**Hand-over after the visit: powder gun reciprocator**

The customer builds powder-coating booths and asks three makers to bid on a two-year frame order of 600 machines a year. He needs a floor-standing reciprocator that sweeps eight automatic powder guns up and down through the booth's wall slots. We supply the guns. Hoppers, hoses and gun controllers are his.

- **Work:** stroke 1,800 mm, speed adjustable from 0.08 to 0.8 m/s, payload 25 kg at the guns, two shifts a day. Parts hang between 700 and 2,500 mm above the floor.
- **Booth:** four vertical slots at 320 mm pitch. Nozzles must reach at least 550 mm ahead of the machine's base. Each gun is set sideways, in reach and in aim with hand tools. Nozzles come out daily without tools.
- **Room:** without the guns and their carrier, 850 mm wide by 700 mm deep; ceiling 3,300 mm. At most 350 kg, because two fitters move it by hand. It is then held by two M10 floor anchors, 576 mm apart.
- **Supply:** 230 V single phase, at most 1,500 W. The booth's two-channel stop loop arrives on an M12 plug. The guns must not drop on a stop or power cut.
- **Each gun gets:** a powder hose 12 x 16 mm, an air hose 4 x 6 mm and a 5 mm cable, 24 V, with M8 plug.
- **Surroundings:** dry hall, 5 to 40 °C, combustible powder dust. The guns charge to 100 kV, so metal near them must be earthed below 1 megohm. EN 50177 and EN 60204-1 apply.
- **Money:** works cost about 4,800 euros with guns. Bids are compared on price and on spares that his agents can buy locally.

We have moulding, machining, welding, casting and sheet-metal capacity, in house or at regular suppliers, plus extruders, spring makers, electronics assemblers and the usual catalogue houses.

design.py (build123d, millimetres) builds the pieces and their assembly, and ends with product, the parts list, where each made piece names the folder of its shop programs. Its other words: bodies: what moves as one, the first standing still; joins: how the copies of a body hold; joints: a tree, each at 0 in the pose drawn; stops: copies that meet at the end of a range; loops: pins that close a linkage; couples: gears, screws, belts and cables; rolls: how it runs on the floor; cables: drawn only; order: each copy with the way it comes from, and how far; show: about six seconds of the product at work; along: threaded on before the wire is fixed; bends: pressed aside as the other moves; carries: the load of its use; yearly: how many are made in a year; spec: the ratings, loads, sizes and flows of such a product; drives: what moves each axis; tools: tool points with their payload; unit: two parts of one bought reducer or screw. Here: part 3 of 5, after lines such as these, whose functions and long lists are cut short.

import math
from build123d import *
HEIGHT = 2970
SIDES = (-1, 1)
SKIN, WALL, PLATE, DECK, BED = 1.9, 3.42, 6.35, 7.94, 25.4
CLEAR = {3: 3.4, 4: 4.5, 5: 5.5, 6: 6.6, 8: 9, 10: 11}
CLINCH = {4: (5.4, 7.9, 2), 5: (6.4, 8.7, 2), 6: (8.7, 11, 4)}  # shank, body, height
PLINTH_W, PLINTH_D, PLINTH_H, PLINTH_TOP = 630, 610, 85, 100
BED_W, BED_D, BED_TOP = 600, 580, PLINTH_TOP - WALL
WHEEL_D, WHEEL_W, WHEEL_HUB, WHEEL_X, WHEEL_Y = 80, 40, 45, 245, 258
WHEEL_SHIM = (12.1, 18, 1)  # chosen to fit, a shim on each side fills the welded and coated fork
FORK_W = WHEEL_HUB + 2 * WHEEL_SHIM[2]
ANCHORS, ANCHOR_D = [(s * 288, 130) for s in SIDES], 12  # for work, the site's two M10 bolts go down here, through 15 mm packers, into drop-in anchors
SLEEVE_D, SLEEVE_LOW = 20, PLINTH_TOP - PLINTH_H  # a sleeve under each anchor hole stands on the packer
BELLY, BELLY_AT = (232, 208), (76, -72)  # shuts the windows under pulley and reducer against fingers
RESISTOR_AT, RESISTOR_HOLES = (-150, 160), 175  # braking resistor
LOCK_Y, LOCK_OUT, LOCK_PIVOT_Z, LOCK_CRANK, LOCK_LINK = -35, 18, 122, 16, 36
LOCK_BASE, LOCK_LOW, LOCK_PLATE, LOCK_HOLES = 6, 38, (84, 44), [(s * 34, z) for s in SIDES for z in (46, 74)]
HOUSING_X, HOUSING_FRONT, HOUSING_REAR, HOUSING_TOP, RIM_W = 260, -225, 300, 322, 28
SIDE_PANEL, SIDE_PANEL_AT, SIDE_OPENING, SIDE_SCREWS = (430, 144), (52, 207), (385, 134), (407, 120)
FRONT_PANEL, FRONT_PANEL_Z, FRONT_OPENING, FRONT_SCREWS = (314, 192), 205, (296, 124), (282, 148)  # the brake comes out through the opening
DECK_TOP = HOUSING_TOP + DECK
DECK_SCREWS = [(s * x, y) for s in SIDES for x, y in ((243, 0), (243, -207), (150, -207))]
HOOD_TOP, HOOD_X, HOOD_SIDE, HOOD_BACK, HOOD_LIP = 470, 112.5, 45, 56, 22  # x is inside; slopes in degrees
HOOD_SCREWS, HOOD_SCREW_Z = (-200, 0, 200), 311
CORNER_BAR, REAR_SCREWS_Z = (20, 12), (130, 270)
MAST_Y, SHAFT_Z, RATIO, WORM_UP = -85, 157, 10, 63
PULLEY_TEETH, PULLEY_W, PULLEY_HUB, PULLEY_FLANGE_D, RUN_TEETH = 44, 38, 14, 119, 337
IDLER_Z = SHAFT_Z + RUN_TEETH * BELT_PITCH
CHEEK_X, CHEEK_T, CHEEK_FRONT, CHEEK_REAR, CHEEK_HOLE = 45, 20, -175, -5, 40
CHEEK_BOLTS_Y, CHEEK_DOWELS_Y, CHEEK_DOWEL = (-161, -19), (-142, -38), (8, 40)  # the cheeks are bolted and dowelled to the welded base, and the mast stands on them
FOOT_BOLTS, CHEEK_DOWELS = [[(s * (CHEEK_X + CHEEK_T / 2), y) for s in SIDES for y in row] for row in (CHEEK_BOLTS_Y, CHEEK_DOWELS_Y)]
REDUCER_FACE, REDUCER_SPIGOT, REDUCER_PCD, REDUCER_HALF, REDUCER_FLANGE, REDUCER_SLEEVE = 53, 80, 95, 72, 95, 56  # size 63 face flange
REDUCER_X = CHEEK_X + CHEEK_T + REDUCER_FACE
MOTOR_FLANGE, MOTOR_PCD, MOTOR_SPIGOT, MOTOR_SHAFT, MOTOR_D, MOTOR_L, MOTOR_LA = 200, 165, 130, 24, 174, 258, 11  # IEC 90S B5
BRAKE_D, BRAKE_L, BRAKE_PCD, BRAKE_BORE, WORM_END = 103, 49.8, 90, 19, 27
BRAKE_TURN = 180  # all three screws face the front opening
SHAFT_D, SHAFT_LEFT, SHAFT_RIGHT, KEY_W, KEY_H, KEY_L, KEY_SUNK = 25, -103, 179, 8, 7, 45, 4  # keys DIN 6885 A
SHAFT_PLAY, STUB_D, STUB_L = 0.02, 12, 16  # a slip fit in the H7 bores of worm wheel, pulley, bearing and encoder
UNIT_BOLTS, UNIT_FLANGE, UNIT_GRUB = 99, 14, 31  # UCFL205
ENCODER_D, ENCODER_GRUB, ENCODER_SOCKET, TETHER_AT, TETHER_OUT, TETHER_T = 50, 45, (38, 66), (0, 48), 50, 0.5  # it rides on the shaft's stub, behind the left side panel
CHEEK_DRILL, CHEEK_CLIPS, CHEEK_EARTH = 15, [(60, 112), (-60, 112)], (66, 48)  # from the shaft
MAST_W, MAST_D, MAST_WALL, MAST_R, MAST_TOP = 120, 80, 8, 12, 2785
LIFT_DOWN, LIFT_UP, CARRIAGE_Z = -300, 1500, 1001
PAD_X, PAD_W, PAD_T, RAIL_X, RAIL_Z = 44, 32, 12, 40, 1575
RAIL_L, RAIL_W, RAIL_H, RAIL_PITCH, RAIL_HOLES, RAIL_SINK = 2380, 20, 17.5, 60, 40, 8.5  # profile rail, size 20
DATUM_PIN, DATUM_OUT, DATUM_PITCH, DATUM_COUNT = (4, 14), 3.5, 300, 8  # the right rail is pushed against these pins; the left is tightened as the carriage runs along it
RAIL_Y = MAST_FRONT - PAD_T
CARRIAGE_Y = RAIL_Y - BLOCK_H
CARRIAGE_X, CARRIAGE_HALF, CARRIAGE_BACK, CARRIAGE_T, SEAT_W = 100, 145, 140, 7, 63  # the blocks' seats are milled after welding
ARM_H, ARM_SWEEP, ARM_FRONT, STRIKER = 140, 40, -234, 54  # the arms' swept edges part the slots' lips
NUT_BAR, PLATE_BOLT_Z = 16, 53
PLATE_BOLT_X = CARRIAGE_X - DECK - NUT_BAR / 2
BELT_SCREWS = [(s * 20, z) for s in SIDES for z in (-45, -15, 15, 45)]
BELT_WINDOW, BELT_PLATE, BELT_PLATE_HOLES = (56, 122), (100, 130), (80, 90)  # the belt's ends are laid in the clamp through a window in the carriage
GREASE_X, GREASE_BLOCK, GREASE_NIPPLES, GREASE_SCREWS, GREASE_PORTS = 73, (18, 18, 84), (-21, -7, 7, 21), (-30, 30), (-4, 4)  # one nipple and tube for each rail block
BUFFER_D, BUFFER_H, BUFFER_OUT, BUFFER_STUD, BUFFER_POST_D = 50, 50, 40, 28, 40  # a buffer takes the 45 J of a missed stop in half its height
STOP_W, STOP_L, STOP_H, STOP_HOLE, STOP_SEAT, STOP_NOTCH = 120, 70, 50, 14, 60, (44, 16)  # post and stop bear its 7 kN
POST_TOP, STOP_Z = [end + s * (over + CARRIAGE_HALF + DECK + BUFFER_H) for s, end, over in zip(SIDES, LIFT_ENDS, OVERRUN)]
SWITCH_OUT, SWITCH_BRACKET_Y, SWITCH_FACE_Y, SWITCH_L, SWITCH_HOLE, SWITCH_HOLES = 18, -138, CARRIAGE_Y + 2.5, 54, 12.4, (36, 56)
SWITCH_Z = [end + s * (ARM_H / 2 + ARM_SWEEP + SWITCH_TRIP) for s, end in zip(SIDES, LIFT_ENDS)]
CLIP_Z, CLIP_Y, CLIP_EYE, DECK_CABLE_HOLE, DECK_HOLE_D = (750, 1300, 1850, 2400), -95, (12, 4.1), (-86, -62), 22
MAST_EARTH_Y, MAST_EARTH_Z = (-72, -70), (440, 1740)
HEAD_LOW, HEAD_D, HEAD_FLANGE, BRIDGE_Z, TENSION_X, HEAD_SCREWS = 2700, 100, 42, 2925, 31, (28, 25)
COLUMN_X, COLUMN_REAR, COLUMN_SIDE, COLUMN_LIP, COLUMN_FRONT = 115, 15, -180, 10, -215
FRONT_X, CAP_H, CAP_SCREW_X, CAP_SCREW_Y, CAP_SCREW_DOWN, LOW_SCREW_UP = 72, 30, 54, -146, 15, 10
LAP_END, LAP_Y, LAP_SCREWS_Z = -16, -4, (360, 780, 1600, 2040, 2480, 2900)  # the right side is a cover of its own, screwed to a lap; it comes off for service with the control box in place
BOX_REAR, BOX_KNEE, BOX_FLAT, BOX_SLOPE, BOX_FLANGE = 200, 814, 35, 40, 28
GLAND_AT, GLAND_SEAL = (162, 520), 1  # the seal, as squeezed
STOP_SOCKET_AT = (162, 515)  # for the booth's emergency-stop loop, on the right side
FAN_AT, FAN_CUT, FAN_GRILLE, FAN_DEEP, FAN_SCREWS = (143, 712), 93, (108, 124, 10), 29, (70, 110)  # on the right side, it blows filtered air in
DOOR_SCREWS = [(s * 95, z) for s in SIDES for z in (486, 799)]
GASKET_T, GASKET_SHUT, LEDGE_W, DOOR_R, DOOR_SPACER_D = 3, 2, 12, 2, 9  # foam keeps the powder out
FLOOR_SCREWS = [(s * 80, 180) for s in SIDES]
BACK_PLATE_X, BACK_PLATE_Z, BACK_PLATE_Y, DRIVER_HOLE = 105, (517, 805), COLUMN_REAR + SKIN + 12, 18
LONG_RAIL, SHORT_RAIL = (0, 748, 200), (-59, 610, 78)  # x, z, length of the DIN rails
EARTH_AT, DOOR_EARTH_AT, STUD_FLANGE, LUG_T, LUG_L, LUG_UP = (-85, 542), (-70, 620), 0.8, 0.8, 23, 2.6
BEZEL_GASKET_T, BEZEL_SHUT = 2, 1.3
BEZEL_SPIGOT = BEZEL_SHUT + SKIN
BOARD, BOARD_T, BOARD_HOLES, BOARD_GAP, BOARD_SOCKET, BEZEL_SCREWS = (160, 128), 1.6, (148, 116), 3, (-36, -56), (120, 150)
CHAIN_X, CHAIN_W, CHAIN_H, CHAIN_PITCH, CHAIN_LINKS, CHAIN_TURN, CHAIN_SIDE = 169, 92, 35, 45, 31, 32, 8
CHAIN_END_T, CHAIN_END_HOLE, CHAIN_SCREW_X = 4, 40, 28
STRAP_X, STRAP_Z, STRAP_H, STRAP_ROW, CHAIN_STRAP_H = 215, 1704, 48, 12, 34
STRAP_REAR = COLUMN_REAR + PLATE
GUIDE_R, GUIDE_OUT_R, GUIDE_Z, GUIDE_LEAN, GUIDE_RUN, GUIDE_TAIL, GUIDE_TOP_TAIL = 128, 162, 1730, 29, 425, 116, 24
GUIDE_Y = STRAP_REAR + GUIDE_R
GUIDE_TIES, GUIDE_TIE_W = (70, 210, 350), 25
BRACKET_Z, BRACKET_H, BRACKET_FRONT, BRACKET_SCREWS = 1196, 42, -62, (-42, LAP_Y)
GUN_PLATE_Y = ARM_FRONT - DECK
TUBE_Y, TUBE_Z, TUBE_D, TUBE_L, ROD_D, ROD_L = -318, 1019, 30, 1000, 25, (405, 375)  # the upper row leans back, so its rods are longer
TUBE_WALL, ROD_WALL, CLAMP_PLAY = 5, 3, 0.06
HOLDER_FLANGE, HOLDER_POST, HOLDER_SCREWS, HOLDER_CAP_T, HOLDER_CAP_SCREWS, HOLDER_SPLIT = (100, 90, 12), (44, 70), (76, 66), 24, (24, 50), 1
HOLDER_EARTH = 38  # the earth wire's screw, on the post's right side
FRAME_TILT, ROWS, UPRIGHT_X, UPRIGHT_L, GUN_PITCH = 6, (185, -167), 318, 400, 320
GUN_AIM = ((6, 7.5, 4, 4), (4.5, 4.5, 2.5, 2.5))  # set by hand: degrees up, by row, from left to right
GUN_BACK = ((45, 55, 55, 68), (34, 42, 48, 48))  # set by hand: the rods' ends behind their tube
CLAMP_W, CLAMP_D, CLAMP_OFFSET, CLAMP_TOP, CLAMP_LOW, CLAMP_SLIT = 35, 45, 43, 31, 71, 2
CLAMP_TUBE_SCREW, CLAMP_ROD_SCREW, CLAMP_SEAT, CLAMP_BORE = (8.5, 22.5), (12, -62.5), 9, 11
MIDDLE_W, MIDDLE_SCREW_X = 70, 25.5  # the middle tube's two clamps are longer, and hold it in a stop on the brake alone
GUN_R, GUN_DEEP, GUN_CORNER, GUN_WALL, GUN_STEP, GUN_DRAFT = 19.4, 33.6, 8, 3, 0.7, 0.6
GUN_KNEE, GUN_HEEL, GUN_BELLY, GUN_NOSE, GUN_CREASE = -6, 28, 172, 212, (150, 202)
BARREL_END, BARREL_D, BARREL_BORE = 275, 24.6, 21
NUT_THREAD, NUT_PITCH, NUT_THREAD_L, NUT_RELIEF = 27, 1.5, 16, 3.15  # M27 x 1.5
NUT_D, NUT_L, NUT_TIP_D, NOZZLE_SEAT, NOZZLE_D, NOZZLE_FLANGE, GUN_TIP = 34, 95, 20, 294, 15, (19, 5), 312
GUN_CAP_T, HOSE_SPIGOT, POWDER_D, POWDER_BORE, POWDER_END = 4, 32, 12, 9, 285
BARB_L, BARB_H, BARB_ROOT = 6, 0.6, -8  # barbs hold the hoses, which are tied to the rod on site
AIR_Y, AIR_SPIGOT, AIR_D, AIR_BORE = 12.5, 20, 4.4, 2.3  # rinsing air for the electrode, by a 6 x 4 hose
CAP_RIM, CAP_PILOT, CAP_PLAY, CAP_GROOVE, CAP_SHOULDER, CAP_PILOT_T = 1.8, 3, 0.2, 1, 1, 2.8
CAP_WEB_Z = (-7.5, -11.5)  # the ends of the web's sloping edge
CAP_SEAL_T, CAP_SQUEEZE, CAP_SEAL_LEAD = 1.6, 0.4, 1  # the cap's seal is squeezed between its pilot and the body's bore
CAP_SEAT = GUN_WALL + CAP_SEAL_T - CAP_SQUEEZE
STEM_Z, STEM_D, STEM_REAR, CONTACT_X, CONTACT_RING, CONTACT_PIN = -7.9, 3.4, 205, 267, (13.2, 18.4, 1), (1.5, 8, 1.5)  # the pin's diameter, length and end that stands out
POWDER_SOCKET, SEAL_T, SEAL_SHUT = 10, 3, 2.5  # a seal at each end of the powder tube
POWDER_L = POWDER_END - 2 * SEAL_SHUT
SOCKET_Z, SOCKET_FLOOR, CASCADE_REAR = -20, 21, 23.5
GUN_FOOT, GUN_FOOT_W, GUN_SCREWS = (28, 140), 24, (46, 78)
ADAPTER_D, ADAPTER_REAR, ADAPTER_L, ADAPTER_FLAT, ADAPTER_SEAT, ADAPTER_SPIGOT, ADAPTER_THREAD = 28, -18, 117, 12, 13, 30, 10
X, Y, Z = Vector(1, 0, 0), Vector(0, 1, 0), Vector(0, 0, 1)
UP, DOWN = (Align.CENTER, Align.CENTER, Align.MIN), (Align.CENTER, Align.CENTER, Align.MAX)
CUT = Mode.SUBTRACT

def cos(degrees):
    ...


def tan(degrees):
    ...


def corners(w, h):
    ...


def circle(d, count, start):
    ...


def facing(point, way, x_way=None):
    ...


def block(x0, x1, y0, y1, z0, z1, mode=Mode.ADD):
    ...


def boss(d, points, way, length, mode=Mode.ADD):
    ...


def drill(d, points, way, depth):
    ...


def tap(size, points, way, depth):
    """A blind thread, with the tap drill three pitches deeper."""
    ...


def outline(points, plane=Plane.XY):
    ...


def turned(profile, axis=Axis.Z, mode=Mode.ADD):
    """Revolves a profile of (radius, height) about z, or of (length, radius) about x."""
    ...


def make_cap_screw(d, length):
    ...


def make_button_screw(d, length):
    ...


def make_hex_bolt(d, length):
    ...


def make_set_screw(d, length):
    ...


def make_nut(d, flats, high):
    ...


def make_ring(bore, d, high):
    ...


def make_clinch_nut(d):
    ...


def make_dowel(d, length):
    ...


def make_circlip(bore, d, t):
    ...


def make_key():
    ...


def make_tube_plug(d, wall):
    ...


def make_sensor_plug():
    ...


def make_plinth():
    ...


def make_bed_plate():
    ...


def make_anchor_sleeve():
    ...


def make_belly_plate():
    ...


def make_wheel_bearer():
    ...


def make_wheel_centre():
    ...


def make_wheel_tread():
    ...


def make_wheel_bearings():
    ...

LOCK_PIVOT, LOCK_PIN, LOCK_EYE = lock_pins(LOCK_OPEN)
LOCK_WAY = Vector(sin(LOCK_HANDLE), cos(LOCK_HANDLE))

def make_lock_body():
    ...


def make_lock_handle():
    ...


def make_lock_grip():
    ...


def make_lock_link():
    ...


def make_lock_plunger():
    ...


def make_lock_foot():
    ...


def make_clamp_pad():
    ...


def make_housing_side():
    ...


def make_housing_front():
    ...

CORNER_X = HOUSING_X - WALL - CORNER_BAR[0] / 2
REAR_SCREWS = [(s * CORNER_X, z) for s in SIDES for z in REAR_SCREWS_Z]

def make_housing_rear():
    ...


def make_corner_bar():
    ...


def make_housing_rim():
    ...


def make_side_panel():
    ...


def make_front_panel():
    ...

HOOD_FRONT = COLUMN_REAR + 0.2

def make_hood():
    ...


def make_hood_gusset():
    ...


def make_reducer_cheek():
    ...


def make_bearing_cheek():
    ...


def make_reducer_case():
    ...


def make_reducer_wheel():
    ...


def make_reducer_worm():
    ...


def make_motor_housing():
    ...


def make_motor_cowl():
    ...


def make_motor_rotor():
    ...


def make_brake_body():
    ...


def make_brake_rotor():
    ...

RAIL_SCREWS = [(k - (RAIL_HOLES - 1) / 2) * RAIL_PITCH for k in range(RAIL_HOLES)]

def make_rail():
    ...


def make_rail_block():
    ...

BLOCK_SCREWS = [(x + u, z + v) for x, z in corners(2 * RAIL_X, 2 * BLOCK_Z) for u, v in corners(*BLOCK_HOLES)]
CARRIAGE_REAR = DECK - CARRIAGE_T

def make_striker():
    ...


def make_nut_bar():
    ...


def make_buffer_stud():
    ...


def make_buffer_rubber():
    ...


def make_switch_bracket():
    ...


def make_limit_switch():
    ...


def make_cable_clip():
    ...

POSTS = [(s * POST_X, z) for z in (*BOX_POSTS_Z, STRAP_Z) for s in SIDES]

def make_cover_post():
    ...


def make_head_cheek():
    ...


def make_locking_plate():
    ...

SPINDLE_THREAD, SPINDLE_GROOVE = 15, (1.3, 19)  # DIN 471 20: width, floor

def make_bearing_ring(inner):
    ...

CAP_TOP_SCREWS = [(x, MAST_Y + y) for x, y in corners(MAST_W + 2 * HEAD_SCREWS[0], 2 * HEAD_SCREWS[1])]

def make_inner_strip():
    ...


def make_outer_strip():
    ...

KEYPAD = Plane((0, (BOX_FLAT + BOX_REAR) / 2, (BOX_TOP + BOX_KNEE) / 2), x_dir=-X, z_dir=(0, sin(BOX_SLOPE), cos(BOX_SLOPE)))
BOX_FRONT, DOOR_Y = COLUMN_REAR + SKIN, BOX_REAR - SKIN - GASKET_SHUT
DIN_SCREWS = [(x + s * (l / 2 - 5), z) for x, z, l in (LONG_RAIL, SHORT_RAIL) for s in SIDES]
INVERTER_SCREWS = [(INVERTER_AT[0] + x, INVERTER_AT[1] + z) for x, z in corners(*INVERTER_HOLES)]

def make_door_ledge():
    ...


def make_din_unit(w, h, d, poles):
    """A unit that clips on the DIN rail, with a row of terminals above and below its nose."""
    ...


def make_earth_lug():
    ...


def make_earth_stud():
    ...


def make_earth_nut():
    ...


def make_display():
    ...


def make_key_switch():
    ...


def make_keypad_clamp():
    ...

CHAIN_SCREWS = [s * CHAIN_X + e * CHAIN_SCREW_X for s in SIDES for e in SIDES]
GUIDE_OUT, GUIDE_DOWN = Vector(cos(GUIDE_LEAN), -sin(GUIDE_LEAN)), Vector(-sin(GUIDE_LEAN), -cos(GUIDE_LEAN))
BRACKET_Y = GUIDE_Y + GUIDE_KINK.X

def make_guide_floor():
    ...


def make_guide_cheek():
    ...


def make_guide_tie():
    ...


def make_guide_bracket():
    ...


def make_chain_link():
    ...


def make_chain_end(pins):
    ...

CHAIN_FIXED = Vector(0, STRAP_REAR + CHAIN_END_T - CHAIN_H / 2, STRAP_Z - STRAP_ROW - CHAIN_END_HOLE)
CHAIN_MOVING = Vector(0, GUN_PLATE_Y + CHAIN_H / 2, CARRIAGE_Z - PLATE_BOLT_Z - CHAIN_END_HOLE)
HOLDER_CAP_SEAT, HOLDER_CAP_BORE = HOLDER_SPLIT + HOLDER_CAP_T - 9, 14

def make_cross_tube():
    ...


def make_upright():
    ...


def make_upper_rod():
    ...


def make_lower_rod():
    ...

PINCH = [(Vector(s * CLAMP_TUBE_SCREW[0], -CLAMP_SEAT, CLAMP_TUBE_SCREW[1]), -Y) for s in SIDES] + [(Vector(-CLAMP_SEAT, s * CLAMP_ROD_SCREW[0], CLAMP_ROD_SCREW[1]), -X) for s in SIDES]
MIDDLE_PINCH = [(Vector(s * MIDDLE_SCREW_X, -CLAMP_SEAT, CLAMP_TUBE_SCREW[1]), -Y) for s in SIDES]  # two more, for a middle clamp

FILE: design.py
def make_cross_clamp(length=CLAMP_W, pinch=PINCH):
    """The length is that along the tube; the jaws round the rod stay as they are."""
    w, l, d = CLAMP_W / 2, length / 2, CLAMP_D / 2
    with BuildPart() as clamp:
        block(-w, w, -d, d, -CLAMP_LOW, CLAMP_TOP)
        block(-l, l, -d, d, -d, CLAMP_TOP)
        drill(TUBE_D + CLAMP_PLAY, [(-l, 0, 0)], X, length)
        drill(ROD_D + CLAMP_PLAY, [(0, -d, -CLAMP_OFFSET)], Y, CLAMP_D)
        chamfer(clamp.edges().filter_by(GeomType.CIRCLE).filter_by(lambda e: (e.arc_center.X < 1 - w or e.arc_center.Y < 1 - d)), 0.5)
        block(-l, l, -CLAMP_SLIT / 2, CLAMP_SLIT / 2, 0, CLAMP_TOP, CUT)
        block(-CLAMP_SLIT / 2, CLAMP_SLIT / 2, -d, d, -CLAMP_LOW, -CLAMP_OFFSET, CUT)
        for seat, way in pinch:
            drill(CLAMP_BORE, [seat], way, d)
            drill(CLEAR[6], [seat], -way, CLAMP_SEAT)
            drill(6, [seat], -way, CLAMP_D)
    return clamp.part


def make_middle_clamp():
    return make_cross_clamp(MIDDLE_W, PINCH + MIDDLE_PINCH)


# ---- Gun ----
# Powder runs from the hose spigot through tube, electrode holder and nozzle.
# Rinsing air runs from the cap's nipple through the sealed body and the holder's vane, and out along the needle.
# The cascade is potted right up to its sprung pin, which presses on the holder's contact ring at whatever angle that is put in.

GUN_SEAT = Rot(0, -GUN_DRAFT, 0) * Pos(0, 0, -GUN_DEEP * cos(GUN_DRAFT))  # the body's underside, which rises with the mould's draft


def gun_section(x, inset, nose=False):
    """Round above; below, a keel with round corners, or round too at the nose."""
    r = GUN_R - inset - x * tan(GUN_DRAFT)
    deep, corner = (r + 0.4, r - 0.4) if nose else (GUN_DEEP - GUN_R + r, GUN_CORNER - inset)
    rim = Wire([Edge.make_three_point_arc((r, 0), (0, r), (-r, 0)), *Wire.make_polygon([(-r, 0), (-r, -deep), (r, -deep), (r, 0)], close=False).edges()])
    face = Face(rim)
    return Plane.YZ.offset(x) * face.fillet_2d(corner, face.vertices().group_by(Axis.Y)[0])


def gun_loft(*sections):
    return Solid.make_loft([s.outer_wire() for s in sections], ruled=True)


def behind_gun(x):
    """All that lies behind the body's rear face, when that is shifted by x."""
    far = 80
    edge = [(x, far), (x, GUN_KNEE), (x + GUN_HEEL, GUN_KNEE - GUN_HEEL), (x + GUN_HEEL + 10, GUN_KNEE - GUN_HEEL - 10), (x + GUN_HEEL + 10, -far), (-far, -far), (-far, far)]
    return Solid.extrude(outline([edge[0], edge[1], *edge[3:]], Plane.XZ.offset(far)), Y * 2 * far)


def gun_outside(machined):
    """As moulded, the thread is a plain collar with draft."""
    root, crest, relief, end = BARREL_D / 2, NUT_THREAD / 2, GUN_NOSE + NUT_RELIEF, GUN_NOSE + NUT_THREAD_L
    collar = [(GUN_NOSE, root), (relief, root), (relief, crest), (end, crest)] if machined else [(GUN_NOSE, crest + 0.5), (end, crest + 0.3)]
    with BuildPart() as skin:
        add(gun_loft(gun_section(-10, 0), gun_section(GUN_NOSE, 0)))
        extrude(outline([(GUN_CREASE[0], -GUN_DEEP - 1), (GUN_CREASE[1], GUN_R), (GUN_TIP, GUN_R), (GUN_TIP, -GUN_DEEP - 1)], Plane.XZ), 2 * GUN_R, both=True, mode=CUT)
        add(gun_loft(gun_section(0, GUN_STEP), gun_section(GUN_BELLY, GUN_STEP), gun_section(GUN_NOSE, GUN_STEP, True)))
        turned([(GUN_NOSE, 0), *collar, (end, root), (BARREL_END, root - (BARREL_END - end) * tan(GUN_DRAFT)), (BARREL_END, 0)], Axis.X)
    return skin.part


def gun_room():
    front = GUN_NOSE - GUN_WALL
    with BuildPart() as room:
        add(gun_loft(gun_section(-12, GUN_WALL), gun_section(GUN_BELLY, GUN_WALL), gun_section(front, GUN_WALL, True)))
        turned([(front, 0), (front, BARREL_BORE / 2), (BARREL_END, BARREL_BORE / 2 - (BARREL_END - front) * tan(GUN_DRAFT)), (BARREL_END, 0)], Axis.X)
    return room.part


def gun_screw_holes(d, depth):
    with Locations(*[GUN_SEAT * Pos(x, 0, -1) for x in GUN_SCREWS]):
        Cylinder(d / 2, depth + 1, align=UP, mode=CUT)


def make_gun_body(machined=True):
    skin, room = gun_outside(machined), gun_room()
    with BuildPart() as body:
        add(skin)
        add([room, behind_gun(0)], mode=CUT)
        if machined:
            gun_screw_holes(CLEAR[5], GUN_WALL + 1)
    return body.part


def cone(x0, d0, x1, d1, z=0):
    return Solid.make_cone(d0 / 2, d1 / 2, x1 - x0, Plane((x0, 0, z), z_dir=X))


def cap_well():
    """The recess for the cable's plug, open to the rear."""
    return cone(-2 * GUN_CAP_T, 14.6, SOCKET_FLOOR, 14, SOCKET_Z).fuse(cone(SOCKET_FLOOR, 8.6, CASCADE_REAR, 8.4, SOCKET_Z))


def cap_passages():
    """For the powder, with the tube's socket, and for the air."""
    powder = cone(-HOSE_SPIGOT, POWDER_BORE - 0.6, 0, POWDER_BORE).fuse(cone(0, POWDER_D + 0.2, POWDER_SOCKET, POWDER_D + 0.4))
    return [powder, Pos(0, AIR_Y, 0) * cone(-AIR_SPIGOT, AIR_BORE - 0.5, CAP_PILOT + 1, AIR_BORE)]


def barbed(d, length):
    """A spigot for a hose, along x behind the cap."""
    r, count = d / 2, (length + BARB_ROOT) // BARB_L
    barbs = [p for k in range(count) for p in ((k * BARB_L - length, r - BARB_H / 2), ((k + 1) * BARB_L - length, r + BARB_H / 2))]
    with BuildPart() as spigot:
        turned([(-length, 0), *barbs, (barbs[-1][0], r - BARB_H / 2), (-GUN_CAP_T, r), (-GUN_CAP_T, 0)], Axis.X)
    return spigot.part


def gun_rim(outer, inner, start, end, taper=tan(2.5 * GUN_DRAFT)):
    """A wall that follows the body's rear face between two insets; its taper gives both sides draft toward the front."""
    x0, x1 = -10, GUN_HEEL + 10
    wall = gun_loft(gun_section(x0, outer), gun_section(x1, outer)) - gun_loft(gun_section(x0, inner - taper * x0), gun_section(x1, inner - taper * x1))
    return (wall & behind_gun(end)) - behind_gun(start)


def cap_web():
    """Ties the powder tube's socket to the boss that the nut holds, against the push of the tube's seals."""
    with BuildPart() as web:
        with BuildSketch(Plane.YZ):
            Rectangle(CAP_RIM, -SOCKET_Z, align=(Align.CENTER, Align.MAX))
        extrude(amount=SOCKET_FLOOR, taper=GUN_DRAFT)
        extrude(outline([(POWDER_SOCKET, 0), (POWDER_SOCKET, CAP_WEB_Z[0]), (SOCKET_FLOOR, CAP_WEB_Z[1]), (SOCKET_FLOOR, 0)], Plane.XZ), CAP_RIM, both=True, mode=CUT)
    return web.part


def make_gun_cap():
    plate, pilot = gun_loft(gun_section(-10, 0), gun_section(GUN_HEEL + 10, 0)), GUN_WALL + CAP_PLAY
    rebate = gun_rim(CAP_RIM, CAP_SEAT, CAP_SHOULDER, CAP_PILOT + 1, taper=0)  # for the seal, round the pilot's end
    rims = [gun_rim(0, CAP_RIM, -GUN_CAP_T, 0), gun_rim(pilot, pilot + CAP_PILOT_T, -GUN_CAP_T, CAP_PILOT) - rebate]
    hose, air, web = barbed(POWDER_D, HOSE_SPIGOT), Pos(0, AIR_Y, 0) * barbed(AIR_D, AIR_SPIGOT), cap_web()
    with BuildPart() as cap:
        add(plate)
        add(behind_gun(-CAP_GROOVE), mode=Mode.INTERSECT)
        add([*rims, web, cone(-GUN_CAP_T, 18.7, CASCADE_REAR, 17.8, SOCKET_Z)])
        add(behind_gun(-GUN_CAP_T), mode=CUT)
        add([hose, air, cone(-2, 16.3, POWDER_SOCKET, 16)])
        add([cap_well(), *cap_passages()], mode=CUT)
    return cap.part


def make_cap_seal():
    band, tip, seat = [gun_loft(gun_section(-2 * GUN_HEEL, inset), gun_section(2 * GUN_HEEL, inset)) for inset in (GUN_WALL - CAP_SQUEEZE, GUN_WALL + CAP_PLAY, CAP_SEAT)]
    stations = [(band, CAP_SHOULDER), (band, CAP_PILOT - CAP_SEAL_LEAD), (tip, CAP_PILOT)]  # a sealing band, and a lead-in ahead of it
    halves = [gun_loft(*[(skin & Plane((x, 0, GUN_KNEE), z_dir=normal)).face() for skin, x in stations]).split(Plane.XY.offset(GUN_KNEE), side)
              for normal, side in ((X, Keep.TOP), (X + Z, Keep.BOTTOM))]
    with BuildPart() as seal:
        add(halves)
        add(seat, mode=CUT)
    return seal.part


NUT_REAR = GUN_NOSE + 0.5
NUT_SHOULDER = NOZZLE_SEAT + NOZZLE_FLANGE[1] - NUT_REAR
NUT_INSIDE = [(12.8, 0), (12.1, 68), (9.75, 81), (9.65, NUT_SHOULDER), (7.7, NUT_SHOULDER), (7.6, NUT_L)]


def make_gun_nut(machined=True):
    with BuildPart() as nut:
        with BuildSketch(Plane.XZ):
            with BuildLine():
                Polyline((NUT_TIP_D / 2, NUT_L), *NUT_INSIDE[::-1], (NUT_D / 2, 0), (NUT_D / 2 - 0.6, 56))
                TangentArc((NUT_D / 2 - 0.6, 56), (NUT_TIP_D / 2, NUT_L), tangent=(-0.6, 56))
            make_face()
        revolve(axis=Axis.Z)
        if machined:
            drill(NUT_THREAD, [(0, 0, 0)], Z, NUT_THREAD_L + 1)
    return nut.part


NOZZLE_L, NOZZLE_BORE_L, NOZZLE_SLOT = GUN_TIP - NOZZLE_SEAT, 12, (2, 8)


def make_nozzle():
    (flange_d, high), r = NOZZLE_FLANGE, POWDER_BORE / 2
    with BuildPart() as nozzle:  # flat spray: a slot across the closed tip
        turned([(r, 0), (flange_d / 2, 0), (flange_d / 2, high), (NOZZLE_D / 2, high), (NOZZLE_D / 2, NOZZLE_L - 3), (NOZZLE_D / 2 - 3, NOZZLE_L), (0, NOZZLE_L), (0, NOZZLE_BORE_L + r / tan(59)), (r, NOZZLE_BORE_L)])
        block(-NOZZLE_SLOT[0] / 2, NOZZLE_SLOT[0] / 2, -NOZZLE_D, NOZZLE_D, NOZZLE_L - NOZZLE_SLOT[1], NOZZLE_L, CUT)
    return nozzle.part


def make_powder_tube():
    return make_ring(POWDER_BORE, POWDER_D, POWDER_L)


def make_electrode_holder():
    r, rear, end, vane = POWDER_BORE / 2, CONTACT_X, BARREL_END, POWDER_END + 5
    with BuildPart() as holder:
        turned([(rear, POWDER_D / 2 + 0.1), (rear, 9.6), (rear + 2.5, 9.6), (rear + 2.5, 8.9), (rear + 5, 8.9), (rear + 5, 9.6), (end, 9.6), (end, 11), (end + 4, 11), (end + 4, 9.5),
                (NOZZLE_SEAT, 9.5), (NOZZLE_SEAT, r), (POWDER_END, r), (POWDER_END, POWDER_D / 2 + 0.1)], Axis.X)
        block(POWDER_END + 1, NOZZLE_SEAT - 1, -1.2, 1.2, -r - 1, 0)
        boss(3, [(POWDER_END + 1, 0, 0)], X, NOZZLE_SEAT - POWDER_END + 2)
        drill(1.4, [(rear + 3.75, 0, -9)], Z, 2.1)  # the air's way: from the groove, along the wall, up the vane and round the needle
        drill(1.4, [(rear + 3, 0, -7.6)], X, vane - rear - 2)
        drill(1.2, [(vane, 0, -7.6)], Z, 7.6)
        drill(1.8, [(vane - 1, 0, 0)], X, NOZZLE_SEAT - vane + 5)
        boss(0.8, [(vane - 2, 0, 0)], X, GUN_TIP + 1 - vane)
        with Locations(facing((rear, 0, 0), X)):
            add(make_ring(*CONTACT_RING), mode=CUT)
    return holder.part


def make_cascade():
    pin_d, pin_l, pin_out = CONTACT_PIN
    with BuildPart() as cascade:  # transformer and multiplier, potted all over; only its two threaded inserts are earthed, 185 behind the pin
        with Locations(GUN_SEAT * Pos(CASCADE_REAR + 65, 0, GUN_WALL)):
            Box(130, 19, 20, align=UP)
        block(0, CASCADE_REAR, -20, 20, -40, 0, CUT)
        add(behind_gun(CAP_PILOT + 0.5), mode=CUT)
        with BuildSketch(Plane.YZ.offset(CASCADE_REAR + 128)):
            with Locations((0, SOCKET_Z + 1)):
                Circle(7)
        with BuildSketch(Plane.YZ.offset(STEM_REAR)):
            with Locations((0, STEM_Z - 0.6)):
                Circle(2.35)
        loft()
        boss(STEM_D, [(STEM_REAR, 0, STEM_Z)], X, CONTACT_X - pin_out - STEM_REAR)
        drill(pin_d, [(CONTACT_X, 0, STEM_Z)], -X, pin_l)
        boss(8, [(12, 0, SOCKET_Z)], X, 14)  # the socket, M8
        drill(5, [(12, 0, SOCKET_Z)], X, 6)
        gun_screw_holes(5, GUN_WALL + 9)
    return cascade.part


def make_contact_pin():
    with BuildPart() as pin:  # it stands pressed in by half of its 3 mm of travel
        Cylinder(CONTACT_PIN[0] / 2, CONTACT_PIN[1], align=DOWN)
        fillet(pin.edges().sort_by(Axis.Z)[-1], 0.4)
    return pin.part


def make_gun_foot():
    with BuildPart() as foot:
        with BuildSketch():
            with Locations((sum(GUN_FOOT) / 2, 0)):
                RectangleRounded(GUN_FOOT[1] - GUN_FOOT[0], GUN_FOOT_W, 4)
        extrude(amount=-PLATE)
        drill(CLEAR[5], [(x, 0) for x in GUN_SCREWS], -Z, PLATE)
    return foot.part


ADAPTER_SPIGOT_D, ADAPTER_STEP, ADAPTER_END = ROD_D - 2 * ROD_WALL - 0.3, GUN_FOOT[0] - 8, ADAPTER_REAR + ADAPTER_L


def make_rod_adapter():
    r, spigot, rear = ADAPTER_D / 2, ADAPTER_SPIGOT_D / 2, ADAPTER_REAR - ADAPTER_SPIGOT
    with BuildPart() as adapter:
        turned([(rear, 0), (rear, spigot - 1), (rear + 1, spigot), (ADAPTER_REAR, spigot), (ADAPTER_REAR, r), (ADAPTER_END - 2, r), (ADAPTER_END, r - 2), (ADAPTER_END, 0)], Axis.X)
        block(ADAPTER_STEP, ADAPTER_END, -r, r, ADAPTER_FLAT, r, CUT)
        drill(CLEAR[5], [(x, 0, r) for x in GUN_SCREWS], -Z, ADAPTER_D)
        drill(10, [(x, 0, -ADAPTER_SEAT) for x in GUN_SCREWS], -Z, r)
        tap(5, [(ADAPTER_END, 0, 0)], -X, ADAPTER_THREAD)  # for the gun's earth lead
    return adapter.part


# ---- Where the copies stand ----

TO_RIGHT, TO_FRONT, FLIP = Plane.YZ.location, Plane.XZ.location, Rot(0, 180, 0)


def sideways(s, point):
    """Faces left or right, with y up."""
    return facing(point, s * X, s * Y)


def lengthwise(x, y, z):
    """Faces the front, with x up."""
    return facing((x, y, z), -Y, Z)


def either_side(x, y, z):
    """On the right as drawn, and on the left upside down."""
    return [Pos(-x, y, z) * FLIP, Pos(x, y, z)]


def on(places, points, out=Z):
    return [place * facing(p, out) for place in places for p in points]


def on_cheek(at):
    """On the outer face of the bearing cheek."""
    return facing((-CHEEK_X - CHEEK_T, MAST_Y + at[0], SHAFT_Z + at[1]), -X, Y)


def at_level(points, z):
    return [(x, y, z) for x, y in points]


HERE = [Location()]

WHEELS = [sideways(s, (s * WHEEL_X, e * WHEEL_Y, WHEEL_D / 2)) for s in SIDES for e in SIDES]
BEARERS = [Pos(s * WHEEL_X + x, 0, WHEEL_D / 2) * TO_RIGHT for s in SIDES for x in (-FORK_W / 2 - PLATE, FORK_W / 2)]
LOCKS = [Pos(s * PLINTH_W / 2, LOCK_Y, 0) * Rot(0, 0, 90 - 90 * s) for s in SIDES]
GRIP = LOCK_PIN + LOCK_WAY * 28
SIDE_PANELS = [sideways(s, (s * HOUSING_X, *SIDE_PANEL_AT)) for s in SIDES]
FRONT = Pos(0, HOUSING_FRONT, FRONT_PANEL_Z) * TO_FRONT
GUSSETS = [facing((-COLUMN_X, HOOD_FRONT, HOUSING_TOP), Y, -X), Pos(COLUMN_X, HOOD_FRONT + SKIN, HOUSING_TOP) * TO_FRONT]
RESISTOR = Pos(*RESISTOR_AT, BED_TOP)

SHAFT = Pos(0, MAST_Y, SHAFT_Z)
REDUCER, WORM = SHAFT * Pos(REDUCER_X, 0, 0), SHAFT * Pos(REDUCER_X, 0, WORM_UP)
MOTOR, BRAKE = WORM * lengthwise(0, REDUCER_FLANGE, 0), WORM * Pos(0, -REDUCER_HALF, 0) * TO_FRONT
PULLEY, BEARING_CHEEK = SHAFT * TO_RIGHT, SHAFT * Pos(-CHEEK_X - CHEEK_T, 0, 0) * TO_RIGHT
REDUCER_CHEEK, UNIT = SHAFT * Pos(CHEEK_X, 0, 0) * TO_RIGHT, SHAFT * sideways(-1, (-CHEEK_X - CHEEK_T, 0, 0))

RAILS = [lengthwise(s * RAIL_X, RAIL_Y, RAIL_Z) for s in SIDES]
CARRIAGE = Pos(0, CARRIAGE_Y, CARRIAGE_Z)
BELT_COVER, GREASE = CARRIAGE * Pos(0, -CARRIAGE_T, 0) * TO_FRONT, CARRIAGE * Pos(GREASE_X, CARRIAGE_REAR, 0)
STOP = Pos(0, RAIL_Y, STOP_Z) * FLIP
BUFFERS = [Pos(0, RAIL_Y - BUFFER_OUT, POST_TOP), STOP * Pos(0, -BUFFER_OUT, 0)]
SWITCH_BRACKETS = [Pos(-MAST_W / 2, SWITCH_BRACKET_Y, z) for z in SWITCH_Z]
SWITCHES = on(SWITCH_BRACKETS, [(-SWITCH_OUT, SWITCH_FACE_Y - SWITCH_BRACKET_Y, 0)], Y)
PLUGS = on(SWITCHES, [(0, 0, SWITCH_L)]) + on([UNIT], [(-ENCODER_SOCKET[0], 0, ENCODER_SOCKET[1])], -X)
MAST_CLIPS = [facing((-MAST_W / 2, CLIP_Y, z), -X, Z) for z in CLIP_Z]
DRIVE_CLIPS = [on_cheek(at) for at in CHEEK_CLIPS]
CLIPS = MAST_CLIPS + DRIVE_CLIPS
SPINDLE = Pos(0, MAST_Y, IDLER_Z)
IDLER = SPINDLE * TO_RIGHT
LOCKING_PLATES = [SPINDLE * sideways(s, (s * (MAST_W / 2 + PLATE), 0, 0)) for s in SIDES]
STRIP_Z = (DECK_TOP + HEIGHT - CAP_H) / 2

PANEL, STOP_SOCKET = KEYPAD.location * Pos(0, 0, BEZEL_SHUT), sideways(1, (COLUMN_X + GLAND_SEAL, *STOP_SOCKET_AT))
GLAND, BOARD_TOP = sideways(-1, (-COLUMN_X - GLAND_SEAL, *GLAND_AT)), -BEZEL_SPIGOT - BOARD_GAP
FAN = sideways(1, (COLUMN_X, *FAN_AT))
KEYPAD_CLAMPS = [PANEL * Pos(x, y, -BEZEL_SPIGOT - SKIN) * Rot(0, 0, 0 if y > 0 else 180) for x, y in corners(*BEZEL_SCREWS)]


def on_back_plate(x, z):
    return facing((x, BACK_PLATE_Y, z), Y, -X)


EARTHS = [on_back_plate(*EARTH_AT) * Rot(0, 0, 180), facing((DOOR_EARTH_AT[0], BOX_REAR - SKIN, DOOR_EARTH_AT[1]), -Y, -Z), on_cheek(CHEEK_EARTH),
          *[facing((s * MAST_W / 2, y, z), s * X, lead) for s, y, z, lead in zip(SIDES, MAST_EARTH_Y, MAST_EARTH_Z, (-Z, Y))]]
LUGS = [stud * Pos(0, 0, STUD_FLANGE) for stud in EARTHS] + [facing((HOLDER_POST[0] / 2, GUN_PLATE_Y - HOLDER_EARTH, TUBE_Z), X, -Z)]
DIN_UNITS = {  # the rail, the place along it, and width, height, depth and poles
    "Power supply": (LONG_RAIL, -82, (35, 90, 58, 4)), "PLC": (LONG_RAIL, -26, (75, 90, 75, 12)), "Safety relay": (LONG_RAIL, 23.5, (22.5, 99, 114, 4)),
    "Contactor": (LONG_RAIL, 58.5, (45, 77, 61, 5)), "Brake relay": (LONG_RAIL, 89.5, (14, 80, 66, 2)),
    "Breaker": (SHORT_RAIL, -16, (36, 85, 73, 2)), "Terminals": (SHORT_RAIL, 19, (31, 54, 47, 5))}
DIN_AT = {name: on_back_plate(rail[0] + x, rail[1]) for name, (rail, x, _) in DIN_UNITS.items()}

GUIDES = [Pos(s * CHAIN_X, GUIDE_Y, GUIDE_Z) for s in SIDES]
TIES = [GUIDE_OUT * GUIDE_OUT_R + GUIDE_DOWN * run for run in GUIDE_TIES]
CHAIN_ENDS = [[Pos(s * CHAIN_X * X + end) * Rot(turn, 0, 0) for s in SIDES] for end, turn in ((CHAIN_FIXED, 0), (CHAIN_MOVING, 180))]

GUN_PLATE, HOLDER, HOLDER_CAP = [Pos(0, y, z) * TO_FRONT for y, z in ((ARM_FRONT, CARRIAGE_Z), (GUN_PLATE_Y, TUBE_Z), (TUBE_Y, TUBE_Z))]
FRAME = Pos(0, TUBE_Y, TUBE_Z) * Rot(-FRAME_TILT, 0, 0)
TUBES = [FRAME * Pos(0, 0, z) * TO_RIGHT for z in (0, *ROWS)]
UPRIGHTS = [FRAME * Pos(s * UPRIGHT_X, CLAMP_OFFSET, sum(ROWS) / 2) for s in SIDES]
FRAME_CLAMPS = [FRAME * Pos(s * UPRIGHT_X, 0, z) * Rot(90, 0, 0) for z in (0, *ROWS) for s in SIDES]
GUN_CLAMPS = [FRAME * Pos((k - 1.5) * GUN_PITCH, 0, z) * Rot(FRAME_TILT - aim, 0, 0) for z, aims in zip(ROWS, GUN_AIM) for k, aim in enumerate(aims)]
ROD_ENDS = [clamp * facing((0, back, -CLAMP_OFFSET), Y, X) for clamp, back in zip(GUN_CLAMPS, sum(GUN_BACK, ()))]
RODS = [end * Pos(0, 0, -ROD_L[k // 4] / 2) for k, end in enumerate(ROD_ENDS)]
ADAPTERS = [end * facing((0, 0, ADAPTER_REAR - ROD_L[k // 4]), -Y, -Z) for k, end in enumerate(ROD_ENDS)]
FEET = [adapter * Pos(0, 0, ADAPTER_FLAT + PLATE) for adapter in ADAPTERS]
GUNS = [foot * GUN_SEAT.inverse() for foot in FEET]


def ends(tubes, length):
    return [tube * facing((0, 0, s * length / 2), s * Z) for tube in tubes for s in SIDES]


def grubs(place, z, ways, length, d=SHAFT_D):
    """Set screws whose points bear on the drive shaft."""
    return [place * facing(Z * z + Vector(way) * ((d - SHAFT_PLAY) / 2 + length), way) for way in ways]


CAP_SIDE_Z = HEIGHT - CAP_SCREW_DOWN
# The screws of drive, mast, rails, carriage and gun frame go in with medium threadlocker, which is not listed as a join
SCREWS = {  # standard, size, length, and each head's seat
    "Axle bolt": ("ISO4017", 12, 75, on(WHEELS, [(0, 0, -FORK_W / 2 - PLATE)], -Z)),
    "Floor clamp screw": ("ISO4762", 6, 16, on(LOCKS, [(LOCK_BASE, y, z) for y, z in LOCK_HOLES], X)),
    "Resistor screw": ("ISO4762", 5, 12, on([RESISTOR], at_level(circle(RESISTOR_HOLES, 2, 90), 2))),
    "Cheek screw": ("ISO4762", 10, 45, on(HERE, at_level(FOOT_BOLTS, BED_TOP - BED), -Z)),
    "Tether screw": ("ISO4762", 5, 8, on([UNIT], [(*TETHER_AT, TETHER_OUT + TETHER_T)])),
    "Motor bolt": ("ISO4017", 10, 25, on([MOTOR], at_level(circle(MOTOR_PCD, 4, 45), -MOTOR_LA), -Z)),
    "Brake screw": ("ISO4762", 5, 60, on([BRAKE], at_level(circle(BRAKE_PCD, 3, BRAKE_TURN), BRAKE_L))),
    "Reducer screw": ("ISO4762", 8, 30, on([REDUCER_CHEEK], circle(REDUCER_PCD, 4, 45), -Z)),
    "Bearing bolt": ("ISO4017", 14, 30, on([UNIT], at_level(circle(UNIT_BOLTS, 2, 0), UNIT_FLANGE))),
    "Pulley set screw": ("ISO4026", 8, 12, grubs(PULLEY, (PULLEY_W + PULLEY_HUB) / 2, (X, -X), 12)),
    "Bearing set screw": ("ISO4026", 6, 6, grubs(UNIT, UNIT_GRUB, circle(2, 3, 30)[:2], 6)),
    "Encoder set screw": ("ISO4026", 4, 6, grubs(UNIT, ENCODER_GRUB, (X, -X), 6, STUB_D)),
    "Rail screw": ("ISO4762", 5, 20, on(RAILS, [(u, 0, RAIL_H - RAIL_SINK) for u in RAIL_SCREWS])),
    "Block screw": ("ISO4762", 5, 12, on([CARRIAGE], [(x, -CARRIAGE_T, z) for x, z in BLOCK_SCREWS], -Y)),
    "Grease block screw": ("ISO4762", 5, 16, on([CARRIAGE], [(GREASE_X, -CARRIAGE_T, z) for z in GREASE_SCREWS], -Y)),
    "Belt screw": ("ISO4762", 5, 55, on([BELT_COVER], at_level(BELT_SCREWS, DECK))),
    "Belt plate screw": ("ISO4762", 6, 16, on([BELT_COVER], at_level(corners(*BELT_PLATE_HOLES), DECK))),
    "Stop screw": ("ISO4762", 10, 70, on([STOP], [(s * PAD_X, -STOP_SEAT, -STOP_HOLE) for s in SIDES], -Y)),
    "Switch screw": ("ISO4762", 5, 10, on(SWITCH_BRACKETS, [(-WALL, y, 0) for y in SWITCH_HOLES], -X)),
    "Clip screw": ("ISO7380", 5, 8, on(CLIPS, [(0, 0, 1.6)])),
    "Tension bolt": ("ISO4017", 8, 100, on(HERE, [(s * TENSION_X, MAST_Y, BRIDGE_Z + DECK) for s in SIDES])),
    "Spindle screw": ("ISO4017", 8, 25, on(LOCKING_PLATES, [(0, 0, PLATE)])),
    "Mast bolt": ("ISO4762", 10, 30, on(HERE, at_level(FOOT_BOLTS, DECK_TOP))),
    "Deck screw": ("ISO4762", 8, 16, on(HERE, at_level(DECK_SCREWS, DECK_TOP))),
    "Cap screw": ("ISO7380", 6, 10, on(HERE, at_level(CAP_TOP_SCREWS, HEIGHT))),
    "Front cover screw": ("ISO7380", 6, 10, on(HERE, [(s * CAP_SCREW_X, COLUMN_FRONT, z) for s in SIDES for z in (DECK_TOP + LOW_SCREW_UP, CAP_SIDE_Z)], -Y)),
    "Column cover screw": ("ISO7380", 6, 10, on(either_side(COLUMN_X, CAP_SCREW_Y, CAP_SIDE_Z), [(0, 0, 0)], X) + on(HERE, [(s * CAP_SCREW_X, COLUMN_REAR, CAP_SIDE_Z) for s in SIDES], Y)),
    "Lap screw": ("ISO7380", 6, 10, on(HERE, [(COLUMN_X, LAP_Y, z) for z in LAP_SCREWS_Z], X)),
    "Rear screw": ("ISO7380", 5, 10, on(HERE, [(x, HOUSING_REAR, z) for x, z in REAR_SCREWS], Y)),
    "Hood screw": ("ISO7380", 5, 8, on(HERE, [(x, HOUSING_REAR + SKIN, HOOD_SCREW_Z) for x in HOOD_SCREWS], Y)),
    "Panel screw": ("ISO7380", 5, 8, on(SIDE_PANELS, at_level(corners(*SIDE_SCREWS), SKIN)) + on([FRONT], at_level(corners(*FRONT_SCREWS), SKIN))),
    "Box screw": ("ISO7380", 8, 16, on(HERE, [(x, COLUMN_REAR + SKIN, z) for x, z in POSTS[:4]], Y)),
    "Box floor screw": ("ISO7380", 6, 10, on(HERE, at_level(FLOOR_SCREWS, HOOD_TOP + SKIN))),
    "DIN rail screw": ("ISO7380", 4, 6, [on_back_plate(x, z) * Pos(0, 0, 1) for x, z in DIN_SCREWS]),
    "Inverter screw": ("ISO4762", 4, 8, [on_back_plate(x, z) * Pos(0, 0, 4) for x, z in INVERTER_SCREWS]),
    "Fan screw": ("ISO7380", 4, 16, on([FAN], at_level(corners(*FAN_SCREWS), FAN_GRILLE[2]))),
    "Board screw": ("ISO4762", 3, 10, on([PANEL], at_level(corners(*BOARD_HOLES), BOARD_TOP - BOARD_T), -Z)),
    "Keypad screw": ("ISO7380", 4, 8, on(KEYPAD_CLAMPS, [(0, 0, 0)], -Z)),
    "Door screw": ("ISO7380", 5, 10, on(HERE, [(x, BOX_REAR, z) for x, z in DOOR_SCREWS], Y)),
    "Strap screw": ("ISO7380", 8, 25, on(HERE, [(x, STRAP_REAR, z) for x, z in POSTS[4:]], Y)),
    "Bracket screw": ("ISO7380", 6, 12, [sideways(s, (s * (COLUMN_X + WALL), y, BRACKET_Z)) for s in SIDES for y in BRACKET_SCREWS]),
    "Guide screw": ("ISO7380", 6, 8, on(HERE, [(x, STRAP_REAR + SKIN, STRAP_Z + STRAP_ROW) for x in CHAIN_SCREWS], Y)),
    "Guide foot screw": ("ISO7380", 6, 10, on(HERE, [(x, BRACKET_Y + SKIN, BRACKET_Z) for x in CHAIN_SCREWS], Y)),
    "Fixed end screw": ("ISO7380", 6, 10, on(CHAIN_ENDS[0], [(s * CHAIN_SCREW_X, CHAIN_H / 2, CHAIN_END_HOLE) for s in SIDES], Y)),
    "Moving end screw": ("ISO7380", 6, 10, on(CHAIN_ENDS[1], [(s * CHAIN_SCREW_X, CHAIN_H / 2 - CHAIN_END_T, -CHAIN_END_HOLE) for s in SIDES], -Y)),
    "Gun plate screw": ("ISO4762", 8, 20, on([GUN_PLATE], [(s * PLATE_BOLT_X, PLATE_BOLT_Z, DECK) for s in SIDES])),
    "Chain strap screw": ("ISO4762", 8, 30, on([GUN_PLATE], [(s * PLATE_BOLT_X, -PLATE_BOLT_Z, DECK + PLATE) for s in SIDES])),
    "Holder screw": ("ISO4762", 8, 20, on([HOLDER], at_level(corners(*HOLDER_SCREWS), HOLDER_FLANGE[2]))),
    "Holder cap screw": ("ISO4762", 8, 35, on([HOLDER_CAP], at_level(corners(*HOLDER_CAP_SCREWS), HOLDER_CAP_SEAT))),
    "Holder earth screw": ("ISO7380", 6, 10, on(LUGS[-1:], [(0, 0, LUG_T)])),
    "Pinch screw": ("ISO4762", 6, 25, [clamp * facing(seat, way) for clamp in FRAME_CLAMPS + GUN_CLAMPS for seat, way in PINCH]),
    "Middle pinch screw": ("ISO4762", 6, 25, [clamp * facing(seat, way) for clamp in FRAME_CLAMPS[:2] for seat, way in MIDDLE_PINCH]),
    "Gun screw": ("ISO4762", 5, 40, on(ADAPTERS, [(x, 0, -ADAPTER_SEAT) for x in GUN_SCREWS], -Z)),
    "Gun earth screw": ("ISO7380", 5, 8, on(ADAPTERS, [(ADAPTER_END, 0, 0)], X)),
}
SCREW_KINDS = {"ISO4762": make_cap_screw, "ISO7380": make_button_screw, "ISO4017": make_hex_bolt, "ISO4026": make_set_screw}


def seats(name):
    return SCREWS[name][3]


def behind(screws, stack):
    """The places of the nuts that these screws reach through so much sheet."""
    return on(seats(screws), [(0, 0, -stack)], -Z)


CLINCH_NUTS = {
    "Panel nut": (5, behind("Panel screw", SKIN + WALL)),
    "Rear nut": (5, behind("Hood screw", SKIN + WALL)),
    "Cap nut": (6, behind("Front cover screw", SKIN + WALL)[1::2] + behind("Column cover screw", SKIN + WALL)),
    "Back plate nut": (4, behind("DIN rail screw", 1 + SKIN) + behind("Inverter screw", 4 + SKIN)),
    "Fan nut": (4, behind("Fan screw", FAN_GRILLE[2] + SKIN)),
    "Bracket nut": (6, behind("Guide foot screw", SKIN + WALL)),
    "Hood nut": (6, on(HERE, at_level(FLOOR_SCREWS, HOOD_TOP - SKIN), -Z)),
    "Cover nut": (6, behind("Bracket screw", WALL + SKIN)[:3]),
    "Lap nut": (6, behind("Lap screw", 2 * SKIN) + behind("Bracket screw", WALL + 2 * SKIN)[3:]),
    "Door nut": (5, on(HERE, [(x, DOOR_Y - SKIN, z) for x, z in DOOR_SCREWS], -Y))}


if __name__ == "__main__":
    screw = {name: SCREW_KINDS[kind](d, length) for name, (kind, d, length, _) in SCREWS.items()}
    clinch_nut = {d: make_clinch_nut(d) for d in CLINCH}
    din_unit = {name: make_din_unit(*size) for name, (_, _, size) in DIN_UNITS.items()}
    wheel_bearer, wheel_centre, wheel_tread = make_wheel_bearer(), make_wheel_centre(), make_wheel_tread()
    wheel_bearings, axle_nut, lock_body, lock_handle = make_wheel_bearings(), make_nut(12, 18, 14.4), make_lock_body(), make_lock_handle()
    lock_grip, lock_link, lock_plunger, lock_foot = make_lock_grip(), make_lock_link(), make_lock_plunger(), make_lock_foot()
    clamp_pad, corner_bar, housing_side, side_panel = make_clamp_pad(), make_corner_bar(), make_housing_side(), make_side_panel()
    hood_gusset, key, striker, rail, rail_block = make_hood_gusset(), make_key(), make_striker(), make_rail(), make_rail_block()
    nut_bar, buffer_stud, buffer_rubber, switch_bracket = make_nut_bar(), make_buffer_stud(), make_buffer_rubber(), make_switch_bracket()
    limit_switch, switch_nut, cable_clip, cover_post = make_limit_switch(), make_nut(12, 17, 4), make_cable_clip(), make_cover_post()
    head_cheek, locking_plate, inner_ring = make_head_cheek(), make_locking_plate(), make_bearing_ring(True)
    outer_ring, circlip, inner_strip = make_bearing_ring(False), make_circlip(SPINDLE_GROOVE[1], 25, 1.2), make_inner_strip()
    outer_strip, door_spacer, door_ledge = make_outer_strip(), make_ring(5.3, DOOR_SPACER_D, GASKET_SHUT), make_door_ledge()
    earth_stud, earth_lug, earth_nut, gland_seal = make_earth_stud(), make_earth_lug(), make_earth_nut(), make_ring(16, 19, 1.2)
    gland_nut, spacer, display, key_switch = make_nut(16, 22, 5), make_ring(3.2, 6, BOARD_GAP), make_display(), make_key_switch()
    keypad_clamp, guide_floor, guide_cheek, guide_tie = make_keypad_clamp(), make_guide_floor(), make_guide_cheek(), make_guide_tie()
    guide_bracket, fixed_end, moving_end, chain_link = make_guide_bracket(), make_chain_end(False), make_chain_end(True), make_chain_link()
    cross_tube, upright, upper_rod, lower_rod = make_cross_tube(), make_upright(), make_upper_rod(), make_lower_rod()
    cross_clamp, middle_clamp = make_cross_clamp(), make_middle_clamp()
    tube_plug, rod_plug = make_tube_plug(TUBE_D, TUBE_WALL), make_tube_plug(ROD_D, ROD_WALL)
    rod_adapter, gun_foot, gun_body, gun_cap, cascade = make_rod_adapter(), make_gun_foot(), make_gun_body(), make_gun_cap(), make_cascade()
    socket_nut, powder_tube, powder_seal = make_ring(8, 11, 3), make_powder_tube(), make_ring(POWDER_BORE, POWDER_D, SEAL_T)
    electrode_holder, nozzle, gun_nut = make_electrode_holder(), make_nozzle(), make_gun_nut()
    contact_ring, contact_pin, cap_seal, sensor_plug = make_ring(*CONTACT_RING), make_contact_pin(), make_cap_seal(), make_sensor_plug()
    anchor_sleeve, wheel_shim, cheek_dowel, datum_pin = make_anchor_sleeve(), make_ring(*WHEEL_SHIM), make_dowel(*CHEEK_DOWEL), make_dowel(*DATUM_PIN)
    assembly = Compound(children=[
        Pos(0, 0, BED_TOP) * make_bed_plate(),  # Bed plate-1
        Pos(*BELLY_AT, BED_TOP - BED) * make_belly_plate(),  # Belly plate-1
        Pos(0, 0, PLINTH_TOP) * make_plinth(),  # Plinth-1
        *[Pos(x, y, SLEEVE_LOW) * anchor_sleeve for x, y in ANCHORS],  # Anchor sleeve
        *[at * wheel_bearer for at in BEARERS],  # Wheel bearer
        *[at * wheel_centre for at in WHEELS],  # Wheel centre
        *[at * wheel_tread for at in WHEELS],  # Wheel tread
        *[at * wheel_bearings for at in WHEELS],  # Wheel bearings
        *[at * wheel_shim for at in ends(WHEELS, WHEEL_HUB)],  # Wheel shim
        *[at * axle_nut for at in on(WHEELS, [(0, 0, FORK_W / 2 + PLATE)])],  # Axle nut
        *[at * lock_body for at in LOCKS],  # Floor clamp body
        *[at * lock_handle for at in LOCKS],  # Floor clamp handle
        *[at * lock_grip for at in on(LOCKS, [(GRIP.X, 0, GRIP.Y)], (LOCK_WAY.X, 0, LOCK_WAY.Y))],  # Floor clamp grip
        *[at * lock_link for at in LOCKS],  # Floor clamp link
        *[at * lock_plunger for at in LOCKS],  # Floor clamp plunger
        *[at * lock_foot for at in LOCKS],  # Floor clamp foot
        *[lock * Pos(-WALL - DECK, 0, 0) * TO_RIGHT * clamp_pad for lock in LOCKS],  # Clamp pad
        *[Pos(s * CORNER_X, HOUSING_REAR - WALL - CORNER_BAR[1] / 2, PLINTH_TOP) * corner_bar for s in SIDES],  # Corner bar
        *[Pos(x, 0, PLINTH_TOP) * TO_RIGHT * housing_side for x in (-HOUSING_X, HOUSING_X - WALL)],  # Housing side
        Pos(0, HOUSING_FRONT + WALL, PLINTH_TOP) * TO_FRONT * make_housing_front(),  # Housing front-1
        Pos(0, HOUSING_REAR, PLINTH_TOP) * TO_FRONT * make_housing_rear(),  # Housing rear-1
        Pos(0, 0, HOUSING_TOP) * make_housing_rim(),  # Housing rim-1
        *[at * side_panel for at in SIDE_PANELS],  # Side panel
        FRONT * make_front_panel(),  # Front panel-1
        Pos(0, 0, HOOD_TOP) * make_hood(),  # Hood-1
        *[at * hood_gusset for at in GUSSETS],  # Hood gusset
        REDUCER_CHEEK * make_reducer_cheek(),  # Reducer cheek-1
        BEARING_CHEEK * make_bearing_cheek(),  # Bearing cheek-1
        *[Pos(x, y, BED_TOP - BED) * cheek_dowel for x, y in CHEEK_DOWELS],  # Cheek dowel
        REDUCER * make_reducer_case(),  # Reducer case-1
        REDUCER * make_reducer_wheel(),  # Worm wheel-1
        WORM * make_reducer_worm(),  # Worm-1
        MOTOR * make_motor_housing(),  # Motor housing-1
        MOTOR * make_motor_cowl(),  # Motor cowl-1
        MOTOR * make_motor_rotor(),  # Motor rotor-1
        BRAKE * make_brake_body(),  # Brake body-1
        BRAKE * make_brake_rotor(),  # Brake rotor-1
